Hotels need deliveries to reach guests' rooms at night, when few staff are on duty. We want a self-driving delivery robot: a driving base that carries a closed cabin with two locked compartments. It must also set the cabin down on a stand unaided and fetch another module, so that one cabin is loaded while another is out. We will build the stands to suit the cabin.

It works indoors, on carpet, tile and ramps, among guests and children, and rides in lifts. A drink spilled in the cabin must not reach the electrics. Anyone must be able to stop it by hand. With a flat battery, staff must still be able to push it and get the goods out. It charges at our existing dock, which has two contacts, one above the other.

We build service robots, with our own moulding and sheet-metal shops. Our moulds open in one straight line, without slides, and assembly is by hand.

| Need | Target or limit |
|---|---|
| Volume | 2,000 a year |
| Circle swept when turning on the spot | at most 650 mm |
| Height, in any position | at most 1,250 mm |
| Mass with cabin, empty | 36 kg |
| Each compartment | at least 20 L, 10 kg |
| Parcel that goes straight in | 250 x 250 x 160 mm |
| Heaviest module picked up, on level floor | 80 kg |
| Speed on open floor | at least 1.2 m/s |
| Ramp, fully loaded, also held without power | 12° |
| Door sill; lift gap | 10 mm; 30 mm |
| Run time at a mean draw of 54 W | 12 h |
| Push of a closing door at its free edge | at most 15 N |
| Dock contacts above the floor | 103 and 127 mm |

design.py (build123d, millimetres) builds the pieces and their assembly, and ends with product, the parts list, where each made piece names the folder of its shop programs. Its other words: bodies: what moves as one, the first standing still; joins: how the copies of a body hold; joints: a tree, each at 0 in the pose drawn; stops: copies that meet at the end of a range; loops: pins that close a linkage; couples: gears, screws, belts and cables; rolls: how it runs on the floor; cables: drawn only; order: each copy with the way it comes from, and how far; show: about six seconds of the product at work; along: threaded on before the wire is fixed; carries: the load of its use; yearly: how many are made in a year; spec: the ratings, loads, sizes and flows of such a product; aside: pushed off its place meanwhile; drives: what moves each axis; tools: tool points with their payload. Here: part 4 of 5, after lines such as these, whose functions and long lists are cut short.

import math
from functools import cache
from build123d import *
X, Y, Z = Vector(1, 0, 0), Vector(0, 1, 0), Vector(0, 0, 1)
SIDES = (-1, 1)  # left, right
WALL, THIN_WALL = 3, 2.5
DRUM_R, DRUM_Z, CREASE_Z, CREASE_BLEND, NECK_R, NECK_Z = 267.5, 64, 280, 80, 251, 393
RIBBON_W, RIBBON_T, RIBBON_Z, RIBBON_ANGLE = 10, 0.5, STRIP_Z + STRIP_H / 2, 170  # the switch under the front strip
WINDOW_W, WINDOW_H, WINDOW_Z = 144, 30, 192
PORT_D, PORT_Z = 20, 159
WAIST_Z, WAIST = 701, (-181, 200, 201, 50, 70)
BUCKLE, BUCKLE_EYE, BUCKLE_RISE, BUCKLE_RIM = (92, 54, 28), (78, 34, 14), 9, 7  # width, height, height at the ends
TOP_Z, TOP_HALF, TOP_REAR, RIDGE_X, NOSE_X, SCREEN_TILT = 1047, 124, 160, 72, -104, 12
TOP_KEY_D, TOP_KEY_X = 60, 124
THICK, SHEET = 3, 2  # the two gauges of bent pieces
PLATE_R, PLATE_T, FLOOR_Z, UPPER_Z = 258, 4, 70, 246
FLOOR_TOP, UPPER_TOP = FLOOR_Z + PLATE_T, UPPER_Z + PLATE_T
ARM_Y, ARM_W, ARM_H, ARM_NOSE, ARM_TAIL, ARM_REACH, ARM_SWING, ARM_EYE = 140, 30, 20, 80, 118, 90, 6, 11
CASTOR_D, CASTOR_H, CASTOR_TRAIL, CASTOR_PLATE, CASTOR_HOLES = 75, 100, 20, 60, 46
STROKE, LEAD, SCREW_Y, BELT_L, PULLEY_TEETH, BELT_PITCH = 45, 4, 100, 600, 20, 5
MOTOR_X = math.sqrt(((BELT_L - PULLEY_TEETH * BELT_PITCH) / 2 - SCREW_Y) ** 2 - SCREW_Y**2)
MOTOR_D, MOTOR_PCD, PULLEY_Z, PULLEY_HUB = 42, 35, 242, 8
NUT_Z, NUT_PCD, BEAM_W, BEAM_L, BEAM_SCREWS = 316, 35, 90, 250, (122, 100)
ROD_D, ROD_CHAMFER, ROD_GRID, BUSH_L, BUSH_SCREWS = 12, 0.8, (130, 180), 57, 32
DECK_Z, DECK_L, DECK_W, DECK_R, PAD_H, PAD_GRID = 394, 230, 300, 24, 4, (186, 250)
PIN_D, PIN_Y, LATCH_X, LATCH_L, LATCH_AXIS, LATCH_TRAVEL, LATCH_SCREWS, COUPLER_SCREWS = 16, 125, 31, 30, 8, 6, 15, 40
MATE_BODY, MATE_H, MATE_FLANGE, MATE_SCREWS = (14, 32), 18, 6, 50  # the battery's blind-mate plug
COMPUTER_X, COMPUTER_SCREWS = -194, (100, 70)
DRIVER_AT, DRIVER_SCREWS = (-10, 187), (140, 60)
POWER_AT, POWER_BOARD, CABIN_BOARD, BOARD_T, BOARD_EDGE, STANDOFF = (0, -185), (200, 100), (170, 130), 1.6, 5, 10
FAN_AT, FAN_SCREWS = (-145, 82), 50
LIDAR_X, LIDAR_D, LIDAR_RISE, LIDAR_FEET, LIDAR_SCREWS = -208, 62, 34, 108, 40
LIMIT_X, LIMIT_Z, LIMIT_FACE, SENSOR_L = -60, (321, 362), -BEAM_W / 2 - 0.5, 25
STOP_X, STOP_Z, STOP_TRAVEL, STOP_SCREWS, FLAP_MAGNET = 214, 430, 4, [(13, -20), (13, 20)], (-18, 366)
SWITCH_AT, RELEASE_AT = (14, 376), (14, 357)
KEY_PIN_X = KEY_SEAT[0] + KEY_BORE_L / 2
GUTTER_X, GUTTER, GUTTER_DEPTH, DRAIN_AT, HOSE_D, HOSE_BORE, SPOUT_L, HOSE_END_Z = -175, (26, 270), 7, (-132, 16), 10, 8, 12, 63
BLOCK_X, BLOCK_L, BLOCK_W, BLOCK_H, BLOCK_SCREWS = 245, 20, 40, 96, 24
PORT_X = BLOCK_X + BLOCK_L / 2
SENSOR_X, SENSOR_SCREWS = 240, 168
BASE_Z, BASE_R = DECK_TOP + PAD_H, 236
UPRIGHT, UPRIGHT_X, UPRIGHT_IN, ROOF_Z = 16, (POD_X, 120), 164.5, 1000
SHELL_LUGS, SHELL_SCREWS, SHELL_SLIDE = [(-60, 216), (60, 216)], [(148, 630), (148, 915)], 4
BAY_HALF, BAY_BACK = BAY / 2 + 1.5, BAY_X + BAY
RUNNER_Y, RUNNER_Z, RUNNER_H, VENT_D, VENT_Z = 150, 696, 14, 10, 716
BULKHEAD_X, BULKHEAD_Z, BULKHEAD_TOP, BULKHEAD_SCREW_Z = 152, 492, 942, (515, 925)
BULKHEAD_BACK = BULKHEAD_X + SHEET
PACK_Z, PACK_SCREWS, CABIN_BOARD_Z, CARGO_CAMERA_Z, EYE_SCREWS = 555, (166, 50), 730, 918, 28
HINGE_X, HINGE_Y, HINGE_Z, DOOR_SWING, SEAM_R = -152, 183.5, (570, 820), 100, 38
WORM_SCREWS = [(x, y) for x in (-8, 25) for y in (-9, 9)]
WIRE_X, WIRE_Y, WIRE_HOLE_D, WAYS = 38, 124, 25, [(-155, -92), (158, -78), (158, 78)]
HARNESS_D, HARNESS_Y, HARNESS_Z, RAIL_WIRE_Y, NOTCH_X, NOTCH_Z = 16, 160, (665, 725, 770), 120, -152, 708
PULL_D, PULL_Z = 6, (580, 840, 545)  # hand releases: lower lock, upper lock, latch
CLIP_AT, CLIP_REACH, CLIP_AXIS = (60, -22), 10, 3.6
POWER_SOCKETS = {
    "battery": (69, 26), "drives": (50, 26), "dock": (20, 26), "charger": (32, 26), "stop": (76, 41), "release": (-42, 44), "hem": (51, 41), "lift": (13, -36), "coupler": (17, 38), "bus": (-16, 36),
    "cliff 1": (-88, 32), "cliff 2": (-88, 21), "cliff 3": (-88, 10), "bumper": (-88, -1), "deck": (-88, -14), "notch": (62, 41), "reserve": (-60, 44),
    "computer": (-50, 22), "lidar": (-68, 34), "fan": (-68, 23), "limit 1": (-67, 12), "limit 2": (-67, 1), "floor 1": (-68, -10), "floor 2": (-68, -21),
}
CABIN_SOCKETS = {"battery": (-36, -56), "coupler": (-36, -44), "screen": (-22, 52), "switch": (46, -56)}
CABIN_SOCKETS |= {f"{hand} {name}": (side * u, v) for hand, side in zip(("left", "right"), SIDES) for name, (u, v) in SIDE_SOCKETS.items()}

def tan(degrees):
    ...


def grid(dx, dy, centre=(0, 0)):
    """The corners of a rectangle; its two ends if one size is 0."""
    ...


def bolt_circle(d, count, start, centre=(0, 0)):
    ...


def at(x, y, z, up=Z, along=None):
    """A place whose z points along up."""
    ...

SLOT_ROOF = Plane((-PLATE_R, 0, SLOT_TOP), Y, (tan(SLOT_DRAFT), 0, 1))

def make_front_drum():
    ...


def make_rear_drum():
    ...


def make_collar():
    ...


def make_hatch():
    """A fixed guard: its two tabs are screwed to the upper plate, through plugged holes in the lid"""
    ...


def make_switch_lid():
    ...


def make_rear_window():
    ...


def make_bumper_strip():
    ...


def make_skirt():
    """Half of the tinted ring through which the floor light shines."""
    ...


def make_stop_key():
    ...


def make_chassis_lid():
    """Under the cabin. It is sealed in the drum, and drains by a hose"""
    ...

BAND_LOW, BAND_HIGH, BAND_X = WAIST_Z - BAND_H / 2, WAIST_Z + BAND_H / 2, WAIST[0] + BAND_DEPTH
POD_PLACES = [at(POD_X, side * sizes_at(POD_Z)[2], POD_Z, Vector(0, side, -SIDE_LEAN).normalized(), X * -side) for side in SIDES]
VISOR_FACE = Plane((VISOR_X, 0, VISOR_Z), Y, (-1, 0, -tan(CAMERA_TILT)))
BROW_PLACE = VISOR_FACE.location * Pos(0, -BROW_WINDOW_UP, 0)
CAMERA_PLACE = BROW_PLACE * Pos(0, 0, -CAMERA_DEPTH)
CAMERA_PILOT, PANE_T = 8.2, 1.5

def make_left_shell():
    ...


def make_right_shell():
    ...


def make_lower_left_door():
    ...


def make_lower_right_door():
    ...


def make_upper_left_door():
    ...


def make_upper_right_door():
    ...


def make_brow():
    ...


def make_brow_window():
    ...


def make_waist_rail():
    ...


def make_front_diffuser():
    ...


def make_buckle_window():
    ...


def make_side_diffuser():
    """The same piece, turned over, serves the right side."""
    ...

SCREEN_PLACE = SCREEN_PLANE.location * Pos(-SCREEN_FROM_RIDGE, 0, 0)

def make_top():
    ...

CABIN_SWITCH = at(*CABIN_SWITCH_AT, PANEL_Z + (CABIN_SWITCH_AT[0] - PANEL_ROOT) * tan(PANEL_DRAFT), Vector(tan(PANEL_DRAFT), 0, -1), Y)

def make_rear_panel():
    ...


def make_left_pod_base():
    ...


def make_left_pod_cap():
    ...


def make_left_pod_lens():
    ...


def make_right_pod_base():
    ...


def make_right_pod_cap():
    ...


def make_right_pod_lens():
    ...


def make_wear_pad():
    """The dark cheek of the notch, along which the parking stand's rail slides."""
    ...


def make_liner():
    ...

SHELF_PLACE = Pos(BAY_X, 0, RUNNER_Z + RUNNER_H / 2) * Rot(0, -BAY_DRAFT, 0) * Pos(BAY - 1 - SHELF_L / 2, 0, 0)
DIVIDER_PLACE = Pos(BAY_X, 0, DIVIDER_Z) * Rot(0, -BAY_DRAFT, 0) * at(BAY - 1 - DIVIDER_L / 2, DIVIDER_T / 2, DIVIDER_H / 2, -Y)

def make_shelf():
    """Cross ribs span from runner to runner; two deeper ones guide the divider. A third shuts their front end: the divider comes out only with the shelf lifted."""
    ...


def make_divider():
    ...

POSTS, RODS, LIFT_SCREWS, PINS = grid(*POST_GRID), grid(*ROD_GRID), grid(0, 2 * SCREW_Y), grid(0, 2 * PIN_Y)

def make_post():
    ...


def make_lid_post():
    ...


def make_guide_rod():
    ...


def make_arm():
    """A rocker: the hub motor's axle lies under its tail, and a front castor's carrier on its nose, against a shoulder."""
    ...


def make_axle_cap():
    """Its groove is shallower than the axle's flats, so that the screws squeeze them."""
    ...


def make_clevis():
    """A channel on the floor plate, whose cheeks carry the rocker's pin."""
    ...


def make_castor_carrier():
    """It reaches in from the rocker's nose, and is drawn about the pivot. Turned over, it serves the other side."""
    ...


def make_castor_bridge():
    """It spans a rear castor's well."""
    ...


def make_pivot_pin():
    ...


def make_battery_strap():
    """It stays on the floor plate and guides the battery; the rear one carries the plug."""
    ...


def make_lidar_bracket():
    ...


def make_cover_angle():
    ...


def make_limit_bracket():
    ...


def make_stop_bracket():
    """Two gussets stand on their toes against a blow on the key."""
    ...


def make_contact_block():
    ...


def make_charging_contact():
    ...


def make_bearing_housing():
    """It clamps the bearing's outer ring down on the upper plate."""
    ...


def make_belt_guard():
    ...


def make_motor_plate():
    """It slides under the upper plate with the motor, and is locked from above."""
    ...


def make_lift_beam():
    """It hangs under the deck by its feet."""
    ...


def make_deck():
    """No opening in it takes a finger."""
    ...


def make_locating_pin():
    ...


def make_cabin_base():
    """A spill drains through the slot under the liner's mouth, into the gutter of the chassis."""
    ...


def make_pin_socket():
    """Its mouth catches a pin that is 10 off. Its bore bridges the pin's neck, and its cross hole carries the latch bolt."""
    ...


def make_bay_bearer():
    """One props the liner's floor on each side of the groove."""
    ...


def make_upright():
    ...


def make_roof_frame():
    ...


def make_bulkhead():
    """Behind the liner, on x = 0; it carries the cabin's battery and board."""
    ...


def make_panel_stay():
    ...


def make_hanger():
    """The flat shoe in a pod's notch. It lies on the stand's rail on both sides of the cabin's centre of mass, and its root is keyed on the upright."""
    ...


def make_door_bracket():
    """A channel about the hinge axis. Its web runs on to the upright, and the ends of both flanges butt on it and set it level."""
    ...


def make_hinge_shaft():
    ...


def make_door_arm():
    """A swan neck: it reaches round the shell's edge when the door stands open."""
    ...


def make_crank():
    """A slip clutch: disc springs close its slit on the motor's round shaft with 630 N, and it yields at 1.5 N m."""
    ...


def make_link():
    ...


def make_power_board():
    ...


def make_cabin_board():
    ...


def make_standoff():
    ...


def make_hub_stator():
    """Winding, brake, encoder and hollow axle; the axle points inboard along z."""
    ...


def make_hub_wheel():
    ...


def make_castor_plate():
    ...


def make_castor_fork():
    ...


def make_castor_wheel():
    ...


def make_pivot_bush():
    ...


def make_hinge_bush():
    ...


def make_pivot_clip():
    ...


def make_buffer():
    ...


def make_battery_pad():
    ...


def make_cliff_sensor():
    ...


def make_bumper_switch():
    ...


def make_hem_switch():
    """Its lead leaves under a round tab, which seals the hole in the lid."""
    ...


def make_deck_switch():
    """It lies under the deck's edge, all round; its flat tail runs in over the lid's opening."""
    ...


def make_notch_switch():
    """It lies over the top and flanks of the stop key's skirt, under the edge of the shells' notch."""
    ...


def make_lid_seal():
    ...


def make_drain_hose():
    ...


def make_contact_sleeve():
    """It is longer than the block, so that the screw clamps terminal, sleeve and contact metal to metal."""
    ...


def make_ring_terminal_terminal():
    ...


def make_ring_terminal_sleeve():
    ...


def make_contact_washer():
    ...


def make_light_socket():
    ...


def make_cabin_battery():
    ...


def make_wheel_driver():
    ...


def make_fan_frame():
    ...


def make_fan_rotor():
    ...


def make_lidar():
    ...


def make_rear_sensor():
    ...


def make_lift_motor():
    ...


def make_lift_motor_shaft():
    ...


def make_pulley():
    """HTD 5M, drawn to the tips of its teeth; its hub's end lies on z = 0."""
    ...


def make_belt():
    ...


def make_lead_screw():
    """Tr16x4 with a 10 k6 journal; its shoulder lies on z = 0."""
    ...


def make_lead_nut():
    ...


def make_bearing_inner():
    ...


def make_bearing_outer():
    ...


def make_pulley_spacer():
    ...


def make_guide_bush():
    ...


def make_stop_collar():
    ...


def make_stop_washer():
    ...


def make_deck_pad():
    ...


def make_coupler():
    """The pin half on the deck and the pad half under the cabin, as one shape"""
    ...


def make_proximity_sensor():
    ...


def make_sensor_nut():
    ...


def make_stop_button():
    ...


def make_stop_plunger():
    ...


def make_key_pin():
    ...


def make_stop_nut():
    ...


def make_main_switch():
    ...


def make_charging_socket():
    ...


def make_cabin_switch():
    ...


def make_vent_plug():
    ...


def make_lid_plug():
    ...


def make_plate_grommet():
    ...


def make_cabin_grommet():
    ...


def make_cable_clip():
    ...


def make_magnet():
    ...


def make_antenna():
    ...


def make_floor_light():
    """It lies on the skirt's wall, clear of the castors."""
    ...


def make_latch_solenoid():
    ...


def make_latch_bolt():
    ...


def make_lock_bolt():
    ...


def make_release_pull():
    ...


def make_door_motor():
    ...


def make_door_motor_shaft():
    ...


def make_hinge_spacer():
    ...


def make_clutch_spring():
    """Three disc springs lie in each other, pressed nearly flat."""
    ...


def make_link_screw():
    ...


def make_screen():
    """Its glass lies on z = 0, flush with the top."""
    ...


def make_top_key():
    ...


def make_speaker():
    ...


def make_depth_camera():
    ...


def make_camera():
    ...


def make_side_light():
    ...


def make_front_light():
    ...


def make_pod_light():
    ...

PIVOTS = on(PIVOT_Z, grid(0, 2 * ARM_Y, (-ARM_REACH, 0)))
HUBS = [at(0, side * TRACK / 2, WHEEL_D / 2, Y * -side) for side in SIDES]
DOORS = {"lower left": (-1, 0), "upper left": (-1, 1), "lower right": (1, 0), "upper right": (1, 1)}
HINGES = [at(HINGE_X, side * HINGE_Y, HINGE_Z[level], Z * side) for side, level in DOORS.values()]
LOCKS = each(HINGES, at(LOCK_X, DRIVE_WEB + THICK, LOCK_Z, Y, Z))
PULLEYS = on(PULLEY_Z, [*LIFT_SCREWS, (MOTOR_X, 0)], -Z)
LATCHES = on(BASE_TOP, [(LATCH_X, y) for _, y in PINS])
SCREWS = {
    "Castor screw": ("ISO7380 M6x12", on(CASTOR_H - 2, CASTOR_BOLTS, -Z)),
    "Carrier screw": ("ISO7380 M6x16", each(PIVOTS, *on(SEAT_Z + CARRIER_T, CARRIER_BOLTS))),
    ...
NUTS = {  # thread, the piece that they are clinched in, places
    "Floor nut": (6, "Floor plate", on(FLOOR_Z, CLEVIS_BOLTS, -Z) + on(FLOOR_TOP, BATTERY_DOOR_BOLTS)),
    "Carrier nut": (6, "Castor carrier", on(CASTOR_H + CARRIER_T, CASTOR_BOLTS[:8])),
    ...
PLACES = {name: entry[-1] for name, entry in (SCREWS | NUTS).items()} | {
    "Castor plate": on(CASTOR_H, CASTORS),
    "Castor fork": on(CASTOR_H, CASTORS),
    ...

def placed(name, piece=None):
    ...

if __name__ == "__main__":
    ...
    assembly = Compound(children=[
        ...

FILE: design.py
        Pos(BLOCK_X, 0, FLOOR_TOP) * make_contact_block(),  # Contact block-1
        at(MOTOR_X, 0, UPPER_Z, -Z) * make_lift_motor(),  # Lift motor-1
        at(MOTOR_X, 0, UPPER_Z, -Z) * make_lift_motor_shaft(),  # Lift motor shaft-1
        Pos(MOTOR_X, 0, UPPER_Z - THICK) * make_motor_plate(),  # Motor plate-1
        Pos(0, 0, PULLEY_Z - PULLEY_HUB - 17.25) * make_belt(),  # Belt-1
        at(0, 0, DECK_Z, -Z, Y) * make_lift_beam(),  # Lift beam-1
        Pos(0, 0, DECK_Z) * make_deck(),  # Deck-1
        Pos(LIDAR_X, 0, UPPER_TOP) * make_lidar_bracket(),  # Lidar bracket-1
        Pos(LIDAR_X, 0, UPPER_TOP + LIDAR_RISE) * make_lidar(),  # Lidar-1
        at(LIMIT_X + SHEET, 0, UPPER_TOP, Z, -X) * make_limit_bracket(),  # Limit bracket-1
        at(STOP_X, 0, UPPER_TOP, Z, -X) * make_stop_bracket(),  # Stop bracket-1
        at(STOP_X, 0, STOP_Z, X) * make_stop_button(),  # Stop button-1
        at(STOP_X, 0, STOP_Z, X) * make_stop_plunger(),  # Stop plunger-1
        at(STOP_X - THICK, 0, STOP_Z, -X) * make_stop_nut(),  # Stop nut-1
        at(STOP_X, *SWITCH_AT, X) * make_main_switch(),  # Main switch-1
        at(STOP_X, *RELEASE_AT, X) * make_main_switch(),  # Release switch-1
        CABIN_SWITCH * make_cabin_switch(),  # Cabin switch-1
        Pos(0, 0, RIBBON_Z - RIBBON_W / 2) * Rot(0, 0, 180 - RIBBON_ANGLE / 2) * make_bumper_switch(),  # Bumper switch-1
        Pos(0, 0, NECK_Z) * make_hem_switch(),  # Hem switch-1
        Pos(0, 0, DECK_Z) * make_deck_switch(),  # Deck switch-1
        Pos(0, 0, 0) * make_notch_switch(),  # Notch switch-1
        Pos(0, 0, 0) * make_lid_seal(),  # Lid seal-1
        Pos(*DRAIN_AT, 0) * make_drain_hose(),  # Drain hose-1
        Pos(*DRIVER_AT, UPPER_TOP) * make_wheel_driver(),  # Wheel driver-1
        Pos(*FAN_AT, UPPER_TOP) * make_fan_frame(),  # Fan frame-1
        Pos(*FAN_AT, UPPER_TOP) * make_fan_rotor(),  # Fan rotor-1
        Pos(*POWER_AT, UPPER_TOP + STANDOFF) * make_power_board(),  # Power board-1
        at(SENSOR_X, 0, WINDOW_Z, X) * make_rear_sensor(),  # Rear sensor-1
        at(PORT_X, 0, PORT_Z, X) * make_charging_socket(),  # Charging socket-1
        Pos(0, 0, 0) * make_front_drum(),  # Front drum-1
        Pos(0, 0, 0) * make_rear_drum(),  # Rear drum-1
        Pos(0, 0, 0) * make_collar(),  # Collar-1
        Pos(0, 0, 0) * make_chassis_lid(),  # Chassis lid-1
        Pos(0, 0, 0) * make_hatch(),  # Hatch-1
        Pos(0, 0, 0) * make_rear_window(),  # Rear window-1
        Pos(0, 0, 0) * make_switch_lid(),  # Switch lid-1
        Pos(0, 0, 0) * make_stop_key(),  # Stop key-1
        Pos(KEY_PIN_X, 0, STOP_Z) * make_key_pin(),  # Key pin-1
        Pos(0, 0, 0) * make_liner(),  # Liner-1
        at(BAY_BACK, 0, VENT_Z, -X) * make_vent_plug(),  # Vent plug-1
        Pos(0, 0, 0) * make_left_shell(),  # Left shell-1
        Pos(0, 0, 0) * make_right_shell(),  # Right shell-1
        Pos(0, 0, 0) * make_rear_panel(),  # Rear panel-1
        Pos(0, 0, 0) * make_top(),  # Top-1
        Pos(0, 0, 0) * make_brow(),  # Brow-1
        Pos(0, 0, 0) * make_waist_rail(),  # Waist rail-1
        Pos(0, 0, 0) * make_front_diffuser(),  # Front diffuser-1
        Pos(0, 0, 0) * make_lower_left_door(),  # Lower left door-1
        Pos(0, 0, 0) * make_upper_left_door(),  # Upper left door-1
        Pos(0, 0, 0) * make_lower_right_door(),  # Lower right door-1
        Pos(0, 0, 0) * make_upper_right_door(),  # Upper right door-1
        Pos(0, 0, BASE_Z) * make_cabin_base(),  # Cabin base-1
        Pos(BULKHEAD_X, 0, 0) * make_bulkhead(),  # Bulkhead-1
        Pos(0, 0, ROOF_Z) * make_roof_frame(),  # Roof frame-1
        SHELF_PLACE * make_shelf(),  # Shelf-1
        DIVIDER_PLACE * make_divider(),  # Divider-1
        at(BULKHEAD_BACK, 0, PACK_Z, X) * make_cabin_battery(),  # Cabin battery-1
        at(BULKHEAD_BACK + STANDOFF, 0, CABIN_BOARD_Z, X) * make_cabin_board(),  # Cabin board-1
        SCREEN_PLACE * make_screen(),  # Screen-1
        Pos(TOP_KEY_X, 0, TOP_Z) * make_top_key(),  # Top key-1
        BROW_PLACE * Pos(0, 0, -PANE_T) * make_brow_window(),  # Brow window-1
        at(BAND_X - BUCKLE_RISE, 0, WAIST_Z, -X) * make_buckle_window(),  # Buckle window-1
        CAMERA_PLACE * make_depth_camera(),  # Depth camera-1
        POD_PLACES[0] * make_left_pod_base(),  # Left pod base-1
        POD_PLACES[0] * make_left_pod_cap(),  # Left pod cap-1
        POD_PLACES[0] * make_left_pod_lens(),  # Left pod lens-1

        POD_PLACES[1] * make_right_pod_base(),  # Right pod base-1
        POD_PLACES[1] * make_right_pod_cap(),  # Right pod cap-1
        POD_PLACES[1] * make_right_pod_lens(),  # Right pod lens-1
        Pos(0, 0, 0) * make_belt_guard(),  # Belt guard-1
        Pos(*CLIP_AT, UPPER_TOP) * make_cable_clip(),  # Cable clip-1
        *placed("Castor plate", make_castor_plate()),  # Castor plate
        *placed("Castor fork", make_castor_fork()),  # Castor fork
        *placed("Castor wheel", make_castor_wheel()),  # Castor wheel
        *placed("Castor carrier", make_castor_carrier()),  # Castor carrier
        *placed("Castor bridge", make_castor_bridge()),  # Castor bridge
        *placed("Clevis", make_clevis()),  # Clevis
        *placed("Arm", make_arm()),  # Arm
        *placed("Pivot bush", make_pivot_bush()),  # Pivot bush
        *placed("Pivot pin", make_pivot_pin()),  # Pivot pin
        *placed("Pivot clip", make_pivot_clip()),  # Pivot clip
        *placed("Axle cap", make_axle_cap()),  # Axle cap
        *placed("Hub stator", make_hub_stator()),  # Hub stator
        *placed("Hub wheel", make_hub_wheel()),  # Hub wheel
        *placed("Buffer", make_buffer()),  # Buffer
        *placed("Post", make_post()),  # Post
        *placed("Battery strap", make_battery_strap()),  # Battery strap
        *placed("Battery pad", make_battery_pad()),  # Battery pad
        *placed("Cliff sensor", make_cliff_sensor()),  # Cliff sensor
        *placed("Light socket", make_light_socket()),  # Light socket
        *placed("Charging contact", make_charging_contact()),  # Charging contact
        *placed("Contact sleeve", make_contact_sleeve()),  # Contact sleeve
        *placed("Ring terminal", make_ring_terminal_terminal()),  # Ring terminal
        *placed("Terminal sleeve", make_ring_terminal_sleeve()),  # Terminal sleeve
        *placed("Contact washer", make_contact_washer()),  # Contact washer
        *placed("Bearing housing", make_bearing_housing()),  # Bearing housing
        *placed("Bearing inner", make_bearing_inner()),  # Bearing inner
        *placed("Bearing outer", make_bearing_outer()),  # Bearing outer
        *placed("Lead screw", make_lead_screw()),  # Lead screw
        *placed("Lead nut", make_lead_nut()),  # Lead nut
        *placed("Pulley spacer", make_pulley_spacer()),  # Pulley spacer
        *placed("Pulley", make_pulley()),  # Pulley
        *placed("Guide bush", make_guide_bush()),  # Guide bush
        *placed("Guide rod", make_guide_rod()),  # Guide rod
        *placed("Stop washer", make_stop_washer()),  # Stop washer
        *placed("Stop collar", make_stop_collar()),  # Stop collar
        *placed("Locating pin", make_locating_pin()),  # Locating pin
        *placed("Deck pad", make_deck_pad()),  # Deck pad
        *placed("Coupler", make_coupler()),  # Coupler
        *placed("Limit sensor", make_proximity_sensor()),  # Limit sensor
        *placed("Lid post", make_lid_post()),  # Lid post
        *placed("Standoff", make_standoff()),  # Standoff
        *placed("Cover angle", make_cover_angle()),  # Cover angle
        *placed("Magnet", make_magnet()),  # Magnet
        *placed("Lid plug", make_lid_plug()),  # Lid plug
        *placed("Antenna", make_antenna()),  # Antenna
        *placed("Bumper strip", make_bumper_strip()),  # Bumper strip
        *placed("Plate grommet", make_plate_grommet()),  # Plate grommet
        *placed("Cabin grommet", make_cabin_grommet()),  # Cabin grommet
        *placed("Skirt", make_skirt()),  # Skirt
        *placed("Floor light", make_floor_light()),  # Floor light
        *placed("Upright", make_upright()),  # Upright
        *placed("Bay bearer", make_bay_bearer()),  # Bay bearer
        *placed("Release pull", make_release_pull()),  # Release pull
        *placed("Latch solenoid", make_latch_solenoid()),  # Latch solenoid
        *placed("Latch bolt", make_latch_bolt()),  # Latch bolt
        *placed("Pin socket", make_pin_socket()),  # Pin socket
        *placed("Lock solenoid", make_latch_solenoid()),  # Lock solenoid
        *placed("Lock bolt", make_lock_bolt()),  # Lock bolt
        *placed("Door bracket", make_door_bracket()),  # Door bracket
        *placed("Hinge bush", make_hinge_bush()),  # Hinge bush
        *placed("Hinge shaft", make_hinge_shaft()),  # Hinge shaft
        *placed("Hinge spacer", make_hinge_spacer()),  # Hinge spacer
        *placed("Door arm", make_door_arm()),  # Door arm
        *placed("Door motor", make_door_motor()),  # Door motor
        *placed("Door motor shaft", make_door_motor_shaft()),  # Door motor shaft
        *placed("Crank", make_crank()),  # Crank
        *placed("Clutch spring", make_clutch_spring()),  # Clutch spring
        *placed("Link", make_link()),  # Link
        *placed("Link screw", make_link_screw()),  # Link screw
        *placed("Door sensor", make_proximity_sensor()),  # Door sensor
        *placed("Sensor nut", make_sensor_nut()),  # Sensor nut
        *placed("Panel stay", make_panel_stay()),  # Panel stay
        *placed("Camera", make_camera()),  # Camera
        *placed("Hanger", make_hanger()),  # Hanger
        *placed("Speaker", make_speaker()),  # Speaker
        *placed("Wear pad", make_wear_pad()),  # Wear pad
        *placed("Pod light", make_pod_light()),  # Pod light
        *placed("Side light", make_side_light()),  # Side light
        *placed("Side diffuser", make_side_diffuser()),  # Side diffuser
        *placed("Front light", make_front_light()),  # Front light
        *placed("Castor screw"),  # Castor screw
        *placed("Carrier screw"),  # Carrier screw
        *placed("Bridge screw"),  # Bridge screw
        *placed("Clevis screw"),  # Clevis screw
        *placed("Axle screw"),  # Axle screw
        *placed("Post screw"),  # Post screw
        *placed("Strap screw"),  # Strap screw
        *placed("Battery plug screw"),  # Battery plug screw
        *placed("Battery door screw"),  # Battery door screw
        *placed("Reserve screw"),  # Reserve screw
        *placed("Cliff sensor screw"),  # Cliff sensor screw
        *placed("Guard screw"),  # Guard screw
        *placed("Clip screw"),  # Clip screw
        *placed("Bearer screw"),  # Bearer screw
        *placed("Computer screw"),  # Computer screw
        *placed("Block screw"),  # Block screw
        *placed("Contact screw"),  # Contact screw
        *placed("Housing screw"),  # Housing screw
        *placed("Lift motor screw"),  # Lift motor screw
        *placed("Tension screw"),  # Tension screw
        *placed("Pulley screw"),  # Pulley screw
        *placed("Bush screw"),  # Bush screw
        *placed("Nut screw"),  # Nut screw
        *placed("Beam screw"),  # Beam screw
        *placed("Rod screw"),  # Rod screw
        *placed("Collar set screw"),  # Collar set screw
        *placed("Pin screw"),  # Pin screw
        *placed("Coupler screw"),  # Coupler screw
        *placed("Driver screw"),  # Driver screw
        *placed("Fan screw"),  # Fan screw
        *placed("Bracket screw"),  # Bracket screw
        *placed("Lidar screw"),  # Lidar screw
        *placed("Stop bracket screw"),  # Stop bracket screw
        *placed("Angle screw"),  # Angle screw
        *placed("Lid post screw"),  # Lid post screw
        *placed("Board screw"),  # Board screw
        *placed("Front drum screw"),  # Front drum screw
        *placed("Rear drum screw"),  # Rear drum screw
        *placed("Hatch screw"),  # Hatch screw
        *placed("Skirt screw"),  # Skirt screw
        *placed("Collar screw"),  # Collar screw
        *placed("Sensor screw"),  # Sensor screw
        *placed("Upright screw"),  # Upright screw
        *placed("Latch screw"),  # Latch screw
        *placed("Socket screw"),  # Socket screw
        *placed("Lock screw"),  # Lock screw
        *placed("Door stop screw"),  # Door stop screw
        *placed("Apron screw"),  # Apron screw
        *placed("Door motor screw"),  # Door motor screw
        *placed("Shaft screw"),  # Shaft screw
        *placed("Crank screw"),  # Crank screw
        *placed("Drive screw"),  # Drive screw
        *placed("Door screw"),  # Door screw
        *placed("Bulkhead screw"),  # Bulkhead screw
        *placed("Liner screw"),  # Liner screw
        *placed("Pack screw"),  # Pack screw
        *placed("Stay screw"),  # Stay screw
        *placed("Cargo camera screw"),  # Cargo camera screw
        *placed("Buckle camera screw"),  # Buckle camera screw
        *placed("Depth camera screw"),  # Depth camera screw
        *placed("Brow screw"),  # Brow screw
        *placed("Rail screw"),  # Rail screw
        *placed("Hanger screw"),  # Hanger screw
        *placed("Speaker screw"),  # Speaker screw
        *placed("Top screw"),  # Top screw
        *placed("Roof screw"),  # Roof screw
        *placed("Pod screw"),  # Pod screw
        *placed("Shell screw"),  # Shell screw
        *placed("Hem screw"),  # Hem screw
        *placed("Panel screw"),  # Panel screw
        *placed("Floor nut"),  # Floor nut
        *placed("Carrier nut"),  # Carrier nut
        *placed("Castor nut"),  # Castor nut
        *placed("Bridge nut"),  # Bridge nut
        *placed("Plate nut"),  # Plate nut
        *placed("Strap nut"),  # Strap nut
        *placed("Beam nut"),  # Beam nut
        *placed("Angle nut"),  # Angle nut
        *placed("Hem nut"),  # Hem nut
        *placed("Bearer nut"),  # Bearer nut
        *placed("Bulkhead nut"),  # Bulkhead nut
        *placed("Board nut"),  # Board nut
        *placed("Stay nut"),  # Stay nut
        *placed("Roof nut"),  # Roof nut
        *placed("Drive nut"),  # Drive nut
        *placed("Door stop nut"),  # Door stop nut
    ])

# ---------------------------------------------------------------- the product

WHITE, GREY, BLACK, GLOW = "#e9e4dc plastic", "#767b93 plastic", "#101114 plastic", "#6fe8ff plastic"
MADE = {
    ("ABS", WHITE): "Front drum, Rear drum, Collar, Hatch, Switch lid, Chassis lid, Left pod base, Right pod base, Left pod cap, Right pod cap, Shelf, Divider, Waist rail",
    ("PP", WHITE): "Liner",
    ("ABS", GREY): "Left shell, Right shell, Rear panel, Brow, Lower left door, Lower right door, Upper left door, Upper right door",
    ("ABS", "#c0282c plastic"): "Stop key",
    ("PC-ABS", BLACK): "Top",
    ("PC", GLOW): "Side diffuser, Front diffuser, Left pod lens, Right pod lens",
    ("PC", BLACK): "Rear window",  # a grade that is clear to infrared
    ("ABS", "#17558f plastic"): "Skirt",  # a translucent grade
    ("acrylic", BLACK): "Brow window, Buckle window",  # smoked, so that the cameras see through
    ("ABS", BLACK): "Wear pad, Belt guard",
    ("rubber EPDM", "#1b2a86 plastic"): "Bumper strip",
    ("acetal (POM)", BLACK): "Contact block, Pin socket",
    ("aluminium 5052-H32", "aluminium"): "Upper plate, Deck, Lift beam, Battery strap, Battery door, Lidar bracket, Cabin base, Roof frame, Bulkhead, Door bracket, Bay bearer, Castor carrier, Castor bridge",
    ("aluminium 6061-T6", "aluminium"): "Floor plate, Post, Lid post, Arm, Axle cap, Bearing housing",
    ("aluminium 6061-T6", "black paint"): "Hanger",
    ("aluminium 6063-T6", "aluminium"): "Upright",
    ("mild steel S235", "zinc steel"): "Clevis, Cover angle, Limit bracket, Stop bracket, Panel stay, Link, Motor plate",
    ("structural steel S355", "zinc steel"): "Door arm",
    ("stainless steel 303", "stainless steel"): "Pivot pin, Locating pin, Hinge shaft",
    ("hardened shaft steel", "steel"): "Guide rod",
    ("brass C360", "nickel"): "Charging contact",
    ("brass C360", "brass"): "Crank",
    ("FR4", "green plastic"): "Power board, Cabin board",
}
PITCH = {3: 0.5, 4: 0.7, 5: 0.8, 6: 1, 8: 1.25}


def thread(d, z0, z1, points=((0, 0),), male=False, pitch=None):
    return [{"male": male, "d": d, "pitch": pitch or PITCH[d], "from": [x, y, z0], "to": [x, y, z1]} for x, y in points]


def bought(name, material, finish, grams, threads=None, **more):
    return {"bought": name, "material": material, "finish": finish, "grams": grams, **({"threads": threads} if threads else {}), **more}


HUB = "brushless hub motor 6.5 inch, 24 V 150 W, 6 N m, 4096-count encoder, spring-applied brake 6 N m, solid tyre"
CASTOR = "robot castor 75 mm, polyurethane tread, offset 20, plate 60 square with holes at 46, 100 high, 60 kg"
GEAR_MOTOR = "DC gear motor PG42, 51:1, 24 V 2.8 A, 110 rpm, 2.7 N m, with Hall encoder"
WORM = "worm gear motor 12 V 10 rpm, 1 N m, 46 x 32, round shaft 6 mm, Hall encoder"
LEAD_SET = "lead screw Tr16x4 with machined end and flanged bronze nut"
BEARING = "double-row angular contact ball bearing 3200-2RS, 10 x 30 x 14.3"
STOP = "emergency stop switch 22 mm, latching, pull to release, 2 NC, stem drilled for its head"
SOLENOID = "solenoid bolt 12 V 5 W, frame 30 x 16 x 14, stroke 6, sprung out, with release cable"
LOCK = SOLENOID + ", tapered tip and bolt-out contact"
FAN = "cooling fan 60 mm with brushless motor, 12 V 1.6 W"
TERMINAL = "crimp ring terminal M4, blue, 1.5-2.5 mm2"
PROXIMITY = bought("inductive proximity sensor M5x0.5, 1.5 mm, NPN, 5 to 30 V", "stainless steel", "steel", 3, thread(5, 0, -22, male=True, pitch=0.5))
BOUGHT = {name: {"bought": size} for name, (size, _) in SCREWS.items()} | {name: {"bought": f"CLINCH M{d}"} for name, (d, *_) in NUTS.items()} | {
    "Shaft screw": bought(SCREWS["Shaft screw"][0], "steel", "zinc steel", 1.5, thread(4, 0, -8, male=True)),
    "Link screw": bought("shoulder screw 4 x 2.5, M3", "steel", "steel", 1.2, thread(3, 0, -4, male=True)),
    "Pivot clip": {"bought": "DIN6799 8"},
    "Deck pad": {"bought": "FOOT 20x4"},
    "Magnet": {"bought": "MAGNET 10x3"},
    "Main switch": {"bought": "SWITCH rocker"},
    "Release switch": {"bought": "SWITCH rocker"},
    "Cabin switch": bought("round rocker switch, hole 15, panel to 3, on-off, 3 A", "PA6", BLACK, 3),
    "Bumper switch": bought("self-adhesive ribbon switch 10 x 0.5, 790 long, 2 N, with 8k2 end resistor, 24 V", "PET", BLACK, 6),
    "Hem switch": bought("self-adhesive ribbon switch 10 x 0.5, as an arc of 493, 2 N, with 8k2 end resistor, 24 V", "PET", BLACK, 10),
    "Deck switch": bought("self-adhesive ribbon switch 10 x 0.5, as a frame of 230 x 300, 2 N, with 8k2 end resistor, 24 V", "PET", BLACK, 8),
    "Notch switch": bought("self-adhesive ribbon switch 15 x 0.5, 175 long, 2 N, with 8k2 end resistor, 24 V", "PET", BLACK, 2),
    "Lid seal": bought("self-adhesive closed-cell EPDM foam tape 6 x 2, 1440 long", "foam", WHITE, 3),
    "Drain hose": bought("PVC hose 8 x 10, 320 long", "PVC", "clear", 12),
    "Lid plug": bought("sealing hole plug 10 mm, flat head 13, panel 3", "PA6", WHITE, 0.5),
    "Contact sleeve": bought("knurled brass compression limiter for M4, 4.5 x 7 x 21, tinned", "brass", "brass", 4),
    "Ring terminal": bought(TERMINAL, "copper, tinned", "tin", 0.74),
    "Terminal sleeve": bought(TERMINAL, "pvc", "blue plastic", 0.09),
    "Contact washer": bought("conical spring washer DIN 6796 M4, 4.3 x 9 x 1", "spring steel", "zinc steel", 0.4),
    "Release pull": bought("snap-in sheath end with pull ring, for a 2 mm release cable", "PA6", "red plastic", 1),
    "Reserve battery": bought("NiMH battery pack 21.6 V 0.3 Ah, cased, with resettable fuse 1.1 A", "ABS", "#24407a plastic", 140),
    "Cliff sensor": bought("infrared time-of-flight cliff sensor, 20 to 300 mm, NPN, 5 to 24 V", "ABS", BLACK, 4),
    "Light socket": bought("snap-in panel socket, 2 poles, keyed, 12 V 3 A", "PA6", BLACK, 2),
    "Key pin": bought("slotted spring pin ISO 8752 3 x 16, heavy duty, 6.32 kN", "spring steel", "steel", 0.5, flexible=True),
    "Vent plug": bought("hole plug 10 mm, flat head 13, panel 0.8 to 3.2", "PA6", WHITE, 0.5),
    "Battery pad": bought("self-adhesive foam tape 30 x 6, 40 long", "foam", "black rubber", 1),
    "Clutch spring": bought("disc springs DIN 2093 A 8, 8 x 4.2 x 0.4, three in parallel, 630 N", "spring steel", "steel", 0.35),
    "Charging socket": {"bought": "JACK 5.5x2.1"},
    "Sensor nut": {"bought": "ISO4035 M5x0.5"},
    "Standoff": bought("brass board pillar M3, 10 high, stud 6", "brass", "brass", 2, thread(3, 0, -6, male=True) + thread(3, STANDOFF, STANDOFF - 6)),
    "Hub stator": bought(HUB, "steel", "steel", 1700),
    "Hub wheel": bought(HUB, "aluminium", "#26272a plastic", 1450),
    "Castor plate": bought(CASTOR, "zinc steel", "zinc steel", 86),
    "Castor fork": bought(CASTOR, "zinc steel", "zinc steel", 120),
    "Castor wheel": bought(CASTOR, "PP", "grey plastic", 72),
    "Pivot bush": bought("polymer flange bush GFM-1012-10", "acetal (POM)", "dark grey plastic", 0.8),
    "Hinge bush": bought("polymer flange bush GFM-0810-05", "acetal (POM)", "dark grey plastic", 0.4),
    "Buffer": bought("rubber stop buffer 15 x 10, 100 N/mm, stud M4 x 6", "rubber", "black rubber", 5, thread(4, 0, -6, male=True)),
    "Plate grommet": bought("rubber grommet for a 25 hole in 4 plate, bore 21", "rubber", "black rubber", 2),
    "Cabin grommet": bought("rubber grommet for a 16 hole in 2 sheet, bore 12", "rubber", "black rubber", 1),
    "Cable clip": bought("nylon P-clip for 5 mm cable, hole 4.3", "PA6", BLACK, 0.5),
    "Battery": bought("lithium-ion battery pack 25.2 V 33 Ah, 40 A, with protection board, thermistor, switch input and blind-mate socket", "ABS", "#24407a plastic", 4000),
    "Battery plug": bought("blind-mate drawer connector, floating by 1 mm, 2 poles 60 V 45 A and 2 signal pins", "PBT", BLACK, 24, thread(3, 0, MATE_FLANGE, grid(0, MATE_SCREWS))),
    "Cabin battery": bought("lithium iron phosphate battery pack 12.8 V 8 Ah, with protection board, thermistor and 24 V charger", "ABS", "#24407a plastic", 850),
    "Computer": bought("navigation computer 12 V 25 W with inertial unit, CAN, Wi-Fi, 4G and lift radio", "aluminium", "dark grey paint", 520),
    "Wheel driver": bought("dual hub servo driver 24 V, 2 x 15 A, CAN", "aluminium", "black paint", 400),
    "Fan frame": bought(FAN, "PBT", BLACK, 28),
    "Fan rotor": bought(FAN, "PBT", BLACK, 14),
    "Lidar": bought("lidar sensor 270 degrees, 25 m, 12 V 3 W, Ethernet", "PC", BLACK, 170, thread(3, 0, 7, grid(LIDAR_SCREWS, LIDAR_SCREWS))),
    "Rear sensor": bought("solid-state laser range and docking sensor, 80 degrees, USB 5 V 1 W", "PC", BLACK, 60),
    "Lift motor": bought(GEAR_MOTOR, "steel", "steel", 720, thread(4, 0, -8, bolt_circle(MOTOR_PCD, 4, 0))),
    "Lift motor shaft": bought(GEAR_MOTOR, "steel", "steel", 13),
    "Pulley": bought("timing pulley HTD 5M, 20 teeth, 15 mm belt, bore 8", "aluminium", "aluminium", 42, [{"male": False, "d": 4, "pitch": 0.7, "from": [11, 0, PULLEY_HUB / 2], "to": [4, 0, PULLEY_HUB / 2]}]),
    "Belt": bought("timing belt round-tooth 5 mm, 15 wide, endless, 600 long, 120 teeth", "rubber", "black rubber", 34, flexible=True),
    "Lead screw": bought(LEAD_SET, "steel", "steel", 175),
    "Lead nut": bought(LEAD_SET, "bronze", "bronze", 150, thread(4, 0, -8, bolt_circle(NUT_PCD, 4, 45))),
    "Bearing inner": bought(BEARING, "steel", "steel", 15),
    "Bearing outer": bought(BEARING, "steel", "steel", 35),
    "Pulley spacer": bought("spacer sleeve 10.2 x 15 x 8, steel", "steel", "zinc steel", 6),
    "Hinge spacer": bought("spacer sleeve 8.2 x 14 x 6.5, aluminium", "aluminium", "aluminium", 2),
    "Guide bush": bought("linear ball bush LMH12LUU, 12 x 21 x 57, oval flange", "steel", "steel", 100),
    "Stop collar": bought("shaft collar DIN 705 A, 12 x 22 x 12", "steel", "zinc steel", 24, [{"male": False, "d": 6, "pitch": 1, "from": [11, 0, 6], "to": [6, 0, 6]}]),
    "Stop washer": bought("large washer ISO 7093 M6, 6.4 x 18 x 1.6", "steel", "zinc steel", 2.8),
    "Coupler": bought("spring-pin connector half, 8 poles, 36 V 5 A", "PBT", BLACK, 12),
    "Limit sensor": PROXIMITY | {"bought": "inductive proximity sensor M5x0.5, 1 mm on all metals (factor 1), NPN, 10 to 30 V"},
    "Door sensor": PROXIMITY,
    "Stop button": bought(STOP, "PA6", BLACK, 35, thread(22, -0.5, -13, male=True, pitch=1.5)),
    "Stop plunger": bought(STOP, "PA6", "red plastic", 4),
    "Stop nut": bought("fixing ring nut M22x1.5", "PA6", "grey plastic", 4, thread(22, 0, 6, pitch=1.5)),
    "Antenna": bought("self-adhesive antenna 70 x 16 with coaxial lead", "FR4", BLACK, 3),
    "Floor light": bought("self-adhesive side-emitting LED strip 8 mm, 775 long, blue, 12 V 2 W", "PC", GLOW, 30),
    "Side light": bought("self-adhesive LED strip 10 mm, 400 long, 12 V 1.5 W", "PC", GLOW, 10),
    "Front light": bought("self-adhesive LED strip 10 mm, 128 long, 12 V 0.5 W", "PC", GLOW, 3),
    "Pod light": bought("self-adhesive LED strip 10 mm, 70 long, 12 V 0.3 W", "PC", GLOW, 2),
    "Latch solenoid": bought(SOLENOID, "steel", "zinc steel", 30, thread(3, 0, 4, grid(LATCH_SCREWS, 0))),
    "Latch bolt": bought(SOLENOID, "steel", "steel", 3.8),
    "Lock solenoid": bought(LOCK, "steel", "zinc steel", 30, thread(3, 0, 4, grid(LATCH_SCREWS, 0))),
    "Lock bolt": bought(LOCK, "steel", "steel", 3.8),
    "Door motor": bought(WORM, "zinc alloy", "zinc steel", 150, thread(3, 0, -5, WORM_SCREWS)),
    "Door motor shaft": bought(WORM, "steel", "steel", 8),
    "Screen": bought("touchscreen 10.1 inch, 1920 x 1080, with processor, amplifier and radio, 12 V 5 W", "glass", "#9cc4f5 plastic", 420),
    "Top key": bought("touch key and microphone disc 60 mm, USB 5 V", "PC", "#2a2c31 plastic", 30),
    "Speaker": bought("voice speaker 40 mm square, 4 ohm 3 W", "steel", "black paint", 45),
    "Depth camera": bought("stereo depth camera module, USB 5 V 2 W", "aluminium", "black paint", 55),
    "Camera": bought("camera module with M12 lens, USB 5 V 0.5 W", "FR4", BLACK, 9),
}


def every(*names):
    return [f"{name}-{k + 1}" for name in names for k in range(len(PLACES.get(name, [0])))]


def share(k, parts, *names):
    """The k-th of so many equal shares of each piece's copies."""
    return [copy for name in names for copy in every(name)[k * len(every(name)) // parts : (k + 1) * len(every(name)) // parts]]


def put(copies, way=None, travel=40):
    step = {"put": every(copies) if copies in [*PLACES] else [copies] if isinstance(copies, str) else copies}
    return step | ({"from": list(way), "travel": travel} if way else {})


def group(name, way, travel, *steps):
    return [{"group": name, "steps": list(steps)}, put("@" + name, way, travel)]


def joint(name, kind, carrier, place, axis, travel=None, **more):
    return {"name": name, "type": kind, "on": carrier, "moves": name, "at": list(place.position), "axis": list(axis), **({"range": travel} if travel else {}), **more}


def drive(name, fixed, moving, rated, peak, speed, **more):
    return {"joint": name, "by": [fixed, moving], "rated": rated, "peak": peak, "speed": speed, **more}


def both(tier, axis, value):
    return {f"{tier} {hand} {axis}": value for hand in ("left", "right")}


def pairs(first, second, how):
    """Joins each copy of the first to its share of the second."""
    return [[copy, second[k * len(second) // len(first)], how] for k, copy in enumerate(first)]


def clinched(sheet):
    """The steps that press its nuts into a copy of a sheet piece."""
    steps = [put(sheet)]
    for name, (_, owner, places) in NUTS.items():
        ways = {}
        for (nut, copy, _), place in zip(pairs(every(name), every(owner), "press"), places):
            if copy == sheet:
                ways.setdefault(tuple(map(round, place.z_axis.direction)), []).append(nut)
        steps += [put(nuts, way, 8) for way, nuts in ways.items()]
    return steps


def with_nuts(sheets, way, travel=40):
    return [step for sheet in sheets for step in group(f"{sheet} with nuts", way, travel, *clinched(sheet))]


def castor_steps(k, sheet):
    return [*clinched(sheet), put(share(k, 4, "Castor plate", "Castor fork", "Castor wheel"), -Z), put(share(k, 4, "Castor screw"), -Z, CASTOR_H)]


def wheel_steps(k, side):
    own = lambda name: share(k, 2, name)
    arm = [put(own("Arm")), put(own("Pivot bush")[:1], -Y), put(own("Pivot bush")[1:], Y), put(own("Hub stator") + own("Hub wheel"), -Z, 120), put(own("Axle cap"), -Z), put(own("Axle screw"), -Z)]
    arm += [*group(f"front castor {k + 1}", Z, 120, *castor_steps(k, *own("Castor carrier"))), put(own("Carrier screw"), Z)]
    # The castors trail, so they pass their wells a little ahead of their places
    lower = lambda name, up, ahead: {"put": [f"@{name} {k + 1}"], "path": [[-ahead, 0, up], [0, 0, 120]]}
    rocker = [{"group": f"rocker {k + 1}", "steps": arm}, lower("rocker", 20, 12), put(own("Pivot pin"), Y * side, 60), put(own("Pivot clip"), Z)]
    return [*rocker, {"group": f"rear castor {k + 1}", "steps": castor_steps(k + 2, *own("Castor bridge"))}, lower("rear castor", 14, CASTOR_TRAIL), put(own("Bridge screw"), -Z)]


def skirt_steps(n, way):
    return [{"group": f"skirt {n}", "steps": [put(f"Skirt-{n}"), put(f"Floor light-{n}", -Z)]}, {"put": [f"@skirt {n}"], "path": [[0, 0, -5], [way * 280, 0, 0]]}]


def door_drive_steps(k, side):
    own, up = lambda name: share(k, 4, name), Z * side
    steps = [*clinched(*own("Door bracket")), put(own("Hinge bush")[:1], -up), put(own("Hinge bush")[1:], up), put(own("Door sensor"), -up), put(f"Sensor nut-{k + 1}", up, 30)]
    steps += [{"put": own("Lock solenoid") + own("Lock bolt"), "path": [list(up * 12), [0, side * 60, 0]]}, put(own("Lock screw"), Y * -side), put(own("Door stop screw"), -up)]
    steps += [{"put": own("Door motor") + own("Door motor shaft"), "path": [list(up * -20), [0, side * 60, 0]]}, put(own("Door motor screw"), up)]
    steps += [put(own("Hinge shaft"), up, 120), put(own("Hinge spacer"), up), put(own("Door arm")[1:], up), put(own("Shaft screw")[1:], up), put(own("Door arm")[:1], -up), put(own("Shaft screw")[:1], -up)]
    steps += [put(own("Crank"), up), *(put(own(name), PLACES[name][k].z_axis.direction, 16) for name in ("Clutch spring", "Crank screw")), put(own("Link"), up), put(own("Link screw"), up)]
    steps += [put(f"{list(DOORS)[k].capitalize()} door-1", -X, 60), put(own("Door screw"), X, 60)]
    return [*group(f"door {k + 1}", -X, 260, *steps), put(own("Drive screw"), Y * side)]  # tightened with feelers in the leaf's gaps


def shell_steps(k, side):
    hand, own, out = ("Left", "Right")[k], lambda name: share(k, 2, name), POD_PLACES[k].z_axis.direction
    cap = group(f"{hand} cap", out, 60, put(f"{hand} pod cap-1"), put(f"{hand} pod lens-1", -out, 50))
    steps = [put(f"{hand} shell-1"), put(f"{hand} pod base-1", out), put(own("Wear pad") + own("Pod light"), out), *cap, put(own("Pod screw"), -out)]
    steps += [put(own("Side light"), Y * side, 60)]
    # The shell goes on over the shoe, and slides up behind the shoe and the top's rim
    slide = {"put": [f"@{hand} side"], "path": [[0, 0, -SHELL_SLIDE], [0, side * 260, 0]]}
    return [{"group": f"{hand} side", "steps": steps}, slide, put(own("Shell screw"), X), put(own("Hem screw"), -Z), put(own("Side diffuser"), Y * side, 60)]


def strap_steps(k, *fittings):
    return group(f"strap {k + 1}", Z, 90, *clinched(f"Battery strap-{k + 1}"), *fittings, put(share(k, 2, "Battery pad"), -Z, 120))


def lead_screw_steps(k):
    own = lambda *names: share(k, 2, *names)
    return group(f"spindle {k + 1}", Z, 70, put(own("Bearing housing")), put(own("Bearing inner", "Bearing outer"), -Z), put(own("Lead screw", "Lead nut"), Z, 70))


LIFT_STEPS = [
    *clinched("Upper plate-1"), put("Plate grommet", Z), *lead_screw_steps(0), *lead_screw_steps(1), put("Housing screw", Z, 38),
    *group("lift motor", -Z, 150, put(every("Lift motor", "Lift motor shaft")), put("Motor plate-1", -Z), put("Lift motor screw", -Z)), put("Pulley spacer", -Z), put("Pulley", -Z), put("Pulley screw", X, 15),
    {"put": ["Belt-1"], "in_place": "wound"}, put("Tension screw", Z),  # the belt is laid over the flanges with the motor slid in, which is then drawn out and locked
    put("Belt guard-1", -Z), put("Guard screw", -Z), put("Cable clip-1", Z), put("Clip screw", Z),
    put("Guide bush", Z), put("Bush screw", Z), *with_nuts(every("Lift beam"), Z, 90), put("Nut screw", Z),
    put("Guide rod", Z, 130), put("Stop collar", Z, 100), put("Collar set screw", X), put("Stop washer", -Z), put(share(0, 2, "Rod screw"), -Z),
    *group("lidar", Z, 40, put("Lidar bracket-1"), put("Lidar-1", Z), put("Lidar screw", -Z)),
    *group("limits", -X, 40, put("Limit bracket-1"), put("Limit sensor", -X), put(every("Sensor nut")[4:], -X)), put("Bracket screw", Z, 20),
    *group("stop", Z, 40, put("Stop bracket-1"), put(every("Stop button", "Stop plunger"), X, 60), put("Stop nut-1", -X, 60), put(every("Main switch", "Release switch"), X)), put("Stop bracket screw", Z, 20),
    *with_nuts(every("Cover angle")[:2], Z), put(every("Angle screw")[:2], -Z), put("Lid post", Z), put(share(0, 2, "Lid post screw"), -Z),
    put("Wheel driver-1", Z), put("Driver screw", Z), put(every("Fan frame", "Fan rotor"), Z), put("Fan screw", Z), put("Computer-1", -Z), put("Computer screw", -Z, 60),
    put(share(0, 2, "Standoff"), Z), put("Power board-1", Z), put(share(0, 2, "Board screw"), Z),
]
CONTACT_STEPS = [put("Contact block-1"), put("Contact sleeve", X), put("Charging contact", X), *(put(share(k, 2, "Ring terminal", "Terminal sleeve"), -X) for k in range(2)), put("Contact washer", -X), put("Contact screw", -X), put("Charging socket-1", X)]
CHASSIS_STEPS = [
    *clinched("Floor plate-1"), put("Light socket", Z), put("Cliff sensor", Z), put("Cliff sensor screw", Z),
    put("Clevis", Z), put("Clevis screw", Z, 60), put("Buffer", Z), *wheel_steps(0, -1), *wheel_steps(1, 1),
    put("Post", Z), put(share(0, 2, "Post screw"), -Z), *with_nuts(every("Cover angle")[4:], Z), put(every("Angle screw")[4:], -Z),
    *strap_steps(0), *strap_steps(1, put("Battery plug-1", Z), put("Battery plug screw", -Z, 120)), put("Strap screw", -Z), put("Reserve battery-1", Z), put("Reserve screw", Z),
    *group("contacts", Z, 40, *CONTACT_STEPS), put("Block screw", -Z),
    *group("lift unit", Z, 100, *LIFT_STEPS), put(share(1, 2, "Post screw"), Z),
    put("Front drum-1", -X, 340), put("Front drum screw", X, 20),
    *group("lid", Z, 130, put("Chassis lid-1"), put("Antenna", -Z), put("Hem switch-1", Z, 90), put("Lid seal-1", Z, 90), put("Collar-1", -X, 340), put("Collar screw", -SLOT_ROOF.z_dir)),
    put(share(1, 2, "Lid post screw"), Z), put("Drain hose-1", -Z, 390),
    put("Rear drum-1", X, 280), put("Rear drum screw", Z, 160), put("Bumper switch-1", -X, 280), put("Bumper strip-1", -X, 280), put("Bumper strip-2", X, 280),
    *skirt_steps(1, -1), *skirt_steps(2, 1), put("Skirt screw", -Z),
    *group("deck", Z, 40, put("Deck-1"), put("Deck switch-1", -Z), put("Locating pin", Z), put("Pin screw", -Z), put("Deck pad", Z), put("Coupler-1", Z), put(share(0, 2, "Coupler screw"), Z)),
    put("Beam screw", Z), put(share(1, 2, "Rod screw"), Z),  # the lift is run once, from a bench supply on the battery plug; then bushes and lead nuts are tightened through the deck
    put("Stop key-1", X), put("Key pin-1", Z, 60), put("Notch switch-1", Z, 80),
    *group("hatch", X, 80, put("Hatch-1"), put("Rear window-1", -X), put("Rear sensor-1", -X), put("Sensor screw", -X)), put("Hatch screw", Z, 160), put("Lid plug", Z),
    *group("flap", X, 60, put("Switch lid-1"), put("Magnet-1", -X)),
    put("Battery-1", -Z, 200), put("Battery door-1", -Z, 100), put("Battery door screw", -Z, 100),  # the battery is changed this way, with all covers on
]
RAIL_STEPS = [*group("rail", -X, 40, put("Waist rail-1"), put("Camera-2", X), put("Buckle camera screw", X), put("Front light", -X)), put("Rail screw", -X), put("Front diffuser-1", -X), put("Buckle window-1", -X)]
CABIN_STEPS = [
    *clinched("Cabin base-1"), put("Upright", Z), put("Upright screw", -Z), put("Pin socket", Z), put("Socket screw", -Z),  # a jig holds the uprights square and the sockets at the pins' pitch
    *(put(share(k, 2, "Latch solenoid", "Latch bolt"), X) for k in range(2)), put("Latch screw", -Z),
    *group("liner", Z, 600, put("Liner-1"), put("Vent plug-1", -X, 330), *with_nuts(every("Cover angle")[2:4], X), put("Apron screw", X), *(put(copy, -SHELF_PLACE.x_axis.direction, 330) for copy in every("Divider", "Shelf")), *RAIL_STEPS),
    put(every("Angle screw")[2:4], -Z), *with_nuts(every("Bay bearer"), X, 260), put("Bearer screw", -Z), put("Coupler-2", -Z), put(share(1, 2, "Coupler screw"), -Z),
    *(step for k, (side, _) in enumerate(DOORS.values()) for step in door_drive_steps(k, side)),
    *with_nuts(every("Bulkhead"), X, 60), put(share(0, 2, "Bulkhead screw"), -Y), put(share(1, 2, "Bulkhead screw"), Y), put("Liner screw", X), put("Cabin grommet", X), put("Release pull", X),
    put("Cabin battery-1", X), put("Pack screw", X), put(share(1, 2, "Standoff"), X), put("Cabin board-1", X), put(share(1, 2, "Board screw"), X),
    put("Camera-1", X), put("Cargo camera screw", X), *with_nuts(every("Panel stay"), X), put("Stay screw", X),
    *group("brow", -X, 40, put("Brow-1"), put("Brow window-1", BROW_PLACE.z_axis.direction), put("Depth camera-1", -VISOR_FACE.z_dir), put("Depth camera screw", -VISOR_FACE.z_dir)), put("Brow screw", X),
    *group("roof", Z, 90, put("Top-1"), put("Screen-1", -Z, 80), put("Top key-1", -Z), *group("speakers", -Z, 80, *clinched("Roof frame-1"), put("Speaker", Z), put("Speaker screw", Z)), put("Top screw", -Z)),
    *(put(share(k, 2, name), Y * side) for k, side in enumerate(SIDES) for name in ("Roof screw", "Hanger", "Hanger screw")),
    *shell_steps(0, -1), *shell_steps(1, 1),
    *group("back", X, 80, put("Rear panel-1"), put("Cabin switch-1", CABIN_SWITCH.z_axis.direction)), put(share(0, 2, "Panel screw"), -Y), put(share(1, 2, "Panel screw"), Y),
]


def copies_in(steps):
    return [copy for step in steps for copy in (copies_in(step["steps"]) if "group" in step else step["put"]) if not copy.startswith("@")]


bodies = {
    "chassis": ["Floor plate-1"],
    "lift": every("Deck", "Lift beam", "Beam nut", "Lead nut", "Nut screw", "Beam screw", "Guide rod", "Rod screw", "Stop washer", "Stop collar", "Collar set screw", "Locating pin", "Pin screw", "Deck pad", "Deck switch") + share(0, 2, "Coupler", "Coupler screw"),
    "lift motor": ["Lift motor shaft-1", "Pulley-3", "Pulley screw-3"],
    "stop key": ["Stop plunger-1", "Stop key-1", "Key pin-1", "Notch switch-1"],
    "fan": ["Fan rotor-1"],
    "switch lid": ["Switch lid-1", "Magnet-1"],
}
joints = [
    joint("lift", "slide", "chassis", Pos(*RODS[0], UPPER_TOP + BUSH_L / 2), Z, [0, STROKE]),
    joint("lift motor", "hinge", "chassis", PULLEYS[2], Z),
    joint("stop key", "slide", "chassis", Pos(STOP_X, 0, STOP_Z), -X, [0, STOP_TRAVEL]),  # the bought switch guides, stops and latches it
    joint("switch lid", "slide", "chassis", Pos(STOP_X, *FLAP_MAGNET), X, [0, 60], loose=True),  # its magnet holds it on the stop bracket
    joint("fan", "hinge", "chassis", Pos(*FAN_AT, UPPER_TOP), Z),
    joint("cabin", "slide", "lift", Pos(*PINS[0], BASE_Z), Z, [0, 35], comes_out=True, after={"left latch": LATCH_TRAVEL, "right latch": LATCH_TRAVEL}),
]
# The latches are drawn while it sinks. A finger under the hem, under the deck's edge or in the stop key's notch presses a ribbon with 2 N, and the lift goes up again.
# The deck's ribbon is not heeded in the last 4 mm, where the kerb has shut the gap.
# Each rocker shares its load between a tyre and a front castor, so that the grip grows with the payload; the chassis stands on the two pivots and the rear castors.
# The pivots lie far enough ahead for the rear castors to stay down when it descends its rated slope with a full load.
# The wheels run at 1.4 m/s only on open floor that the depth camera sees. Over sills, and without the cabin, they keep to 0.3 m/s:
# then the robot stops within 35 mm, before a front castor reaches an edge that a cliff sensor has passed. It turns on the spot, and doesn't reverse over sills.
# Down ramps they keep to 0.3 m/s too: there the brakes alone take 0.13 m to stop a full load, but only if the tyres grip.
# That needs a friction of over 0.8, so until the rocker noses are longer it may slide on.
drives = [drive("lift", "Lift motor-1", "Lift motor shaft-1", 785, 1270, 7), drive("fan", "Fan frame-1", "Fan rotor-1", 0.002, 0.003, 25200)]
stops = [{"joint": "lift", "at": 0, "between": ["Stop collar-1", "Guide bush-3"]}, {"joint": "lift", "at": STROKE, "between": ["Stop washer-1", "Upper plate-1"]}]
couples, loops, rolling = [], [], []

for k, hand in enumerate(("left", "right")):
    n, arm, wheel, screw, latch = k + 1, f"{hand} suspension", f"{hand} wheel", f"{hand} screw", f"{hand} latch"
    bodies[arm] = share(k, 2, "Arm", "Pivot bush", "Axle cap", "Axle screw", "Hub stator", "Castor carrier", "Carrier screw", "Carrier nut") + share(k, 4, "Castor plate", "Castor screw")
    bodies[wheel] = [f"Hub wheel-{n}"]
    bodies[screw], bodies[latch] = share(k, 2, "Lead screw", "Bearing inner", "Pulley spacer") + share(k, 3, "Pulley", "Pulley screw"), [f"Latch bolt-{n}"]
    joints += [joint(arm, "hinge", "chassis", PIVOTS[k], -Y, [-ARM_SWING, ARM_SWING]), joint(wheel, "hinge", arm, HUBS[k], -Y)]
    joints += [joint(screw, "hinge", "chassis", PULLEYS[k], Z), joint(latch, "slide", "cabin", LATCHES[k] * Pos(0, 0, LATCH_AXIS), X, [0, LATCH_TRAVEL])]
    drives += [drive(wheel, f"Hub stator-{n}", f"Hub wheel-{n}", 6, 15, 972, brake=True), drive(latch, f"Latch solenoid-{n}", f"Latch bolt-{n}", 1.5, 8, 60)]
    stops += [{"joint": arm, "at": way * ARM_SWING, "between": [f"Arm-{n}", f"Buffer-{n + 1 - way}"]} for way in SIDES]
    couples += [{"follows": screw, "drive": "lift", "ratio": -360 / LEAD, "between": [f"Lead screw-{n}", f"Lead nut-{n}"], "unit": True}]
    rolling += [[wheel, f"Hub wheel-{n}"]]
couples += [{"follows": "lift motor", "drive": "left screw", "between": ["Pulley-3", "Pulley-1"], "belt": "Belt-1"}]
for k, carrier in enumerate(("left suspension", "right suspension", "chassis", "chassis")):
    fork, wheel = f"castor {k + 1} swivel", f"castor {k + 1} wheel"
    bodies[fork], bodies[wheel] = share(k, 4, "Castor fork"), share(k, 4, "Castor wheel")
    joints += [joint(fork, "hinge", carrier, PLACES["Castor fork"][k], Z), joint(wheel, "hinge", fork, PLACES["Castor wheel"][k], -Y)]
    rolling += [[wheel, *bodies[wheel]]]
for k, leaf in enumerate(DOORS):
    name, crank, link, lock, axis = f"{leaf} door", f"{leaf} crank", f"{leaf} link", f"{leaf} lock", -HINGES[k].z_axis.direction
    bodies[name] = [f"{name.capitalize()}-1", f"Link screw-{2 * k + 1}", *share(k, 4, "Hinge shaft", "Hinge spacer", "Door arm", "Shaft screw", "Door screw")]
    bodies[crank], bodies[link] = [f"Link screw-{2 * k + 2}", *share(k, 4, "Door motor shaft", "Crank", "Clutch spring", "Crank screw")], share(k, 4, "Link")
    bodies[lock] = share(k, 4, "Lock bolt")
    joints += [joint(lock, "slide", "cabin", LOCKS[k] * Pos(0, 0, LATCH_AXIS), -axis, [0, LATCH_TRAVEL])]  # the solenoid's own spring holds the bolt out
    joints += [joint(name, "hinge", "cabin", HINGES[k], axis, [0, DOOR_SWING], after={lock: LATCH_TRAVEL}), joint(crank, "hinge", "cabin", PLACES["Crank"][k], axis), joint(link, "hinge", name, PLACES["Link"][k], axis)]
    loops += [{"between": [link, crank], "at": list(PLACES["Link screw"][2 * k + 1].position), "axis": list(axis)}]
    stops += [{"joint": name, "at": 0, "between": [f"Door arm-{2 * k + 1}", f"Door stop screw-{k + 1}"]}]
    drives += [drive(name, f"Door motor-{k + 1}", f"Door motor shaft-{k + 1}", 1, 1.5, 48), drive(lock, f"Lock solenoid-{k + 1}", f"Lock bolt-{k + 1}", 1.5, 8, 60)]  # a door's peak is its clutch's
bodies["cabin"] = [copy for copy in copies_in(CABIN_STEPS) if not any(copy in body for body in bodies.values())]


def cable(d, body, *corners, finish="black rubber"):
    """A lead along its corners, each rounded to 3.2 diameters. A body's name among them carries the corners that follow."""
    points = []
    for corner in corners:
        if isinstance(corner, str):
            body = corner
        else:
            points.append((body, Vector(corner)))
    ways = [(b - a).normalized() for (_, a), (_, b) in zip(points, points[1:])]
    through = [(*points[0], ways[0])]
    for (carrier, corner), before, after in zip(points[1:], ways, ways[1:]):
        reach = 3.2 * d * tan(max(before.get_angle(after), 20) / 2)
        through += [(carrier, corner - before * reach, before), (carrier, corner + after * reach, after)]
    return {"d": d, "finish": finish, "through": [[carrier, list(point), list(way)] for carrier, point, way in [*through, (*points[-1], ways[-1])]]}


def run(z, *points):
    return [(x, y, z) for x, y in points]


def riser(point, *heights):
    return [(*point, z) for z in heights]


def wire_hole(way, side, dx, dy):
    return way * WIRE_X + dx, side * WIRE_Y + dy


def to_power(socket, z, pin=0):
    u, v = POWER_SOCKETS[socket]
    return riser((POWER_AT[0] + u + pin, POWER_AT[1] + v), z, UPPER_TOP + STANDOFF + BOARD_T + 1)


def to_driver(way, dx, z):
    x, y = wire_hole(way, 1, dx, -4)
    return [(x, y, z), *run(UPPER_TOP + 35.5, (x, y), (x, DRIVER_AT[1] - 44))]


def to_computer(k, side, z):
    x = COMPUTER_X + 24 * k
    return [(x, side * 75, z), *run(UPPER_Z - 19, (x, side * 75), (x, side * 42))]


def to_cabin(socket, x):
    u, v = CABIN_SOCKETS[socket]
    return [(depth, u, CABIN_BOARD_Z + v) for depth in (x, BULKHEAD_BACK + STANDOFF + BOARD_T + 1)]


def by_bulkhead(side, k, dz, socket, x):
    return [*run(HARNESS_Z[k] + dz, (95, side * HARNESS_Y), (165, side * HARNESS_Y), (x, side * 115)), *to_cabin(socket, x)]


def round_bulkhead(side, z, socket):
    """A shell's leads go on with it, and are plugged in through the open back."""
    return [*run(z, (95, side * 188), (161, side * 187), (182, side * 115)), *to_cabin(socket, 182)]


def to_pull(side, k):
    """A release cable ends behind the rear panel, which comes off with a hex key whether the cabin is seated or parked."""
    return run(PULL_Z[k], (90, side * HARNESS_Y), (BULKHEAD_X, side * HARNESS_Y))


def to_screen(y, z):
    port = (SCREEN_PLACE * Pos(40, y, -WALL - 10)).position
    return [(48, y, z), (48, y, port.Z), port]
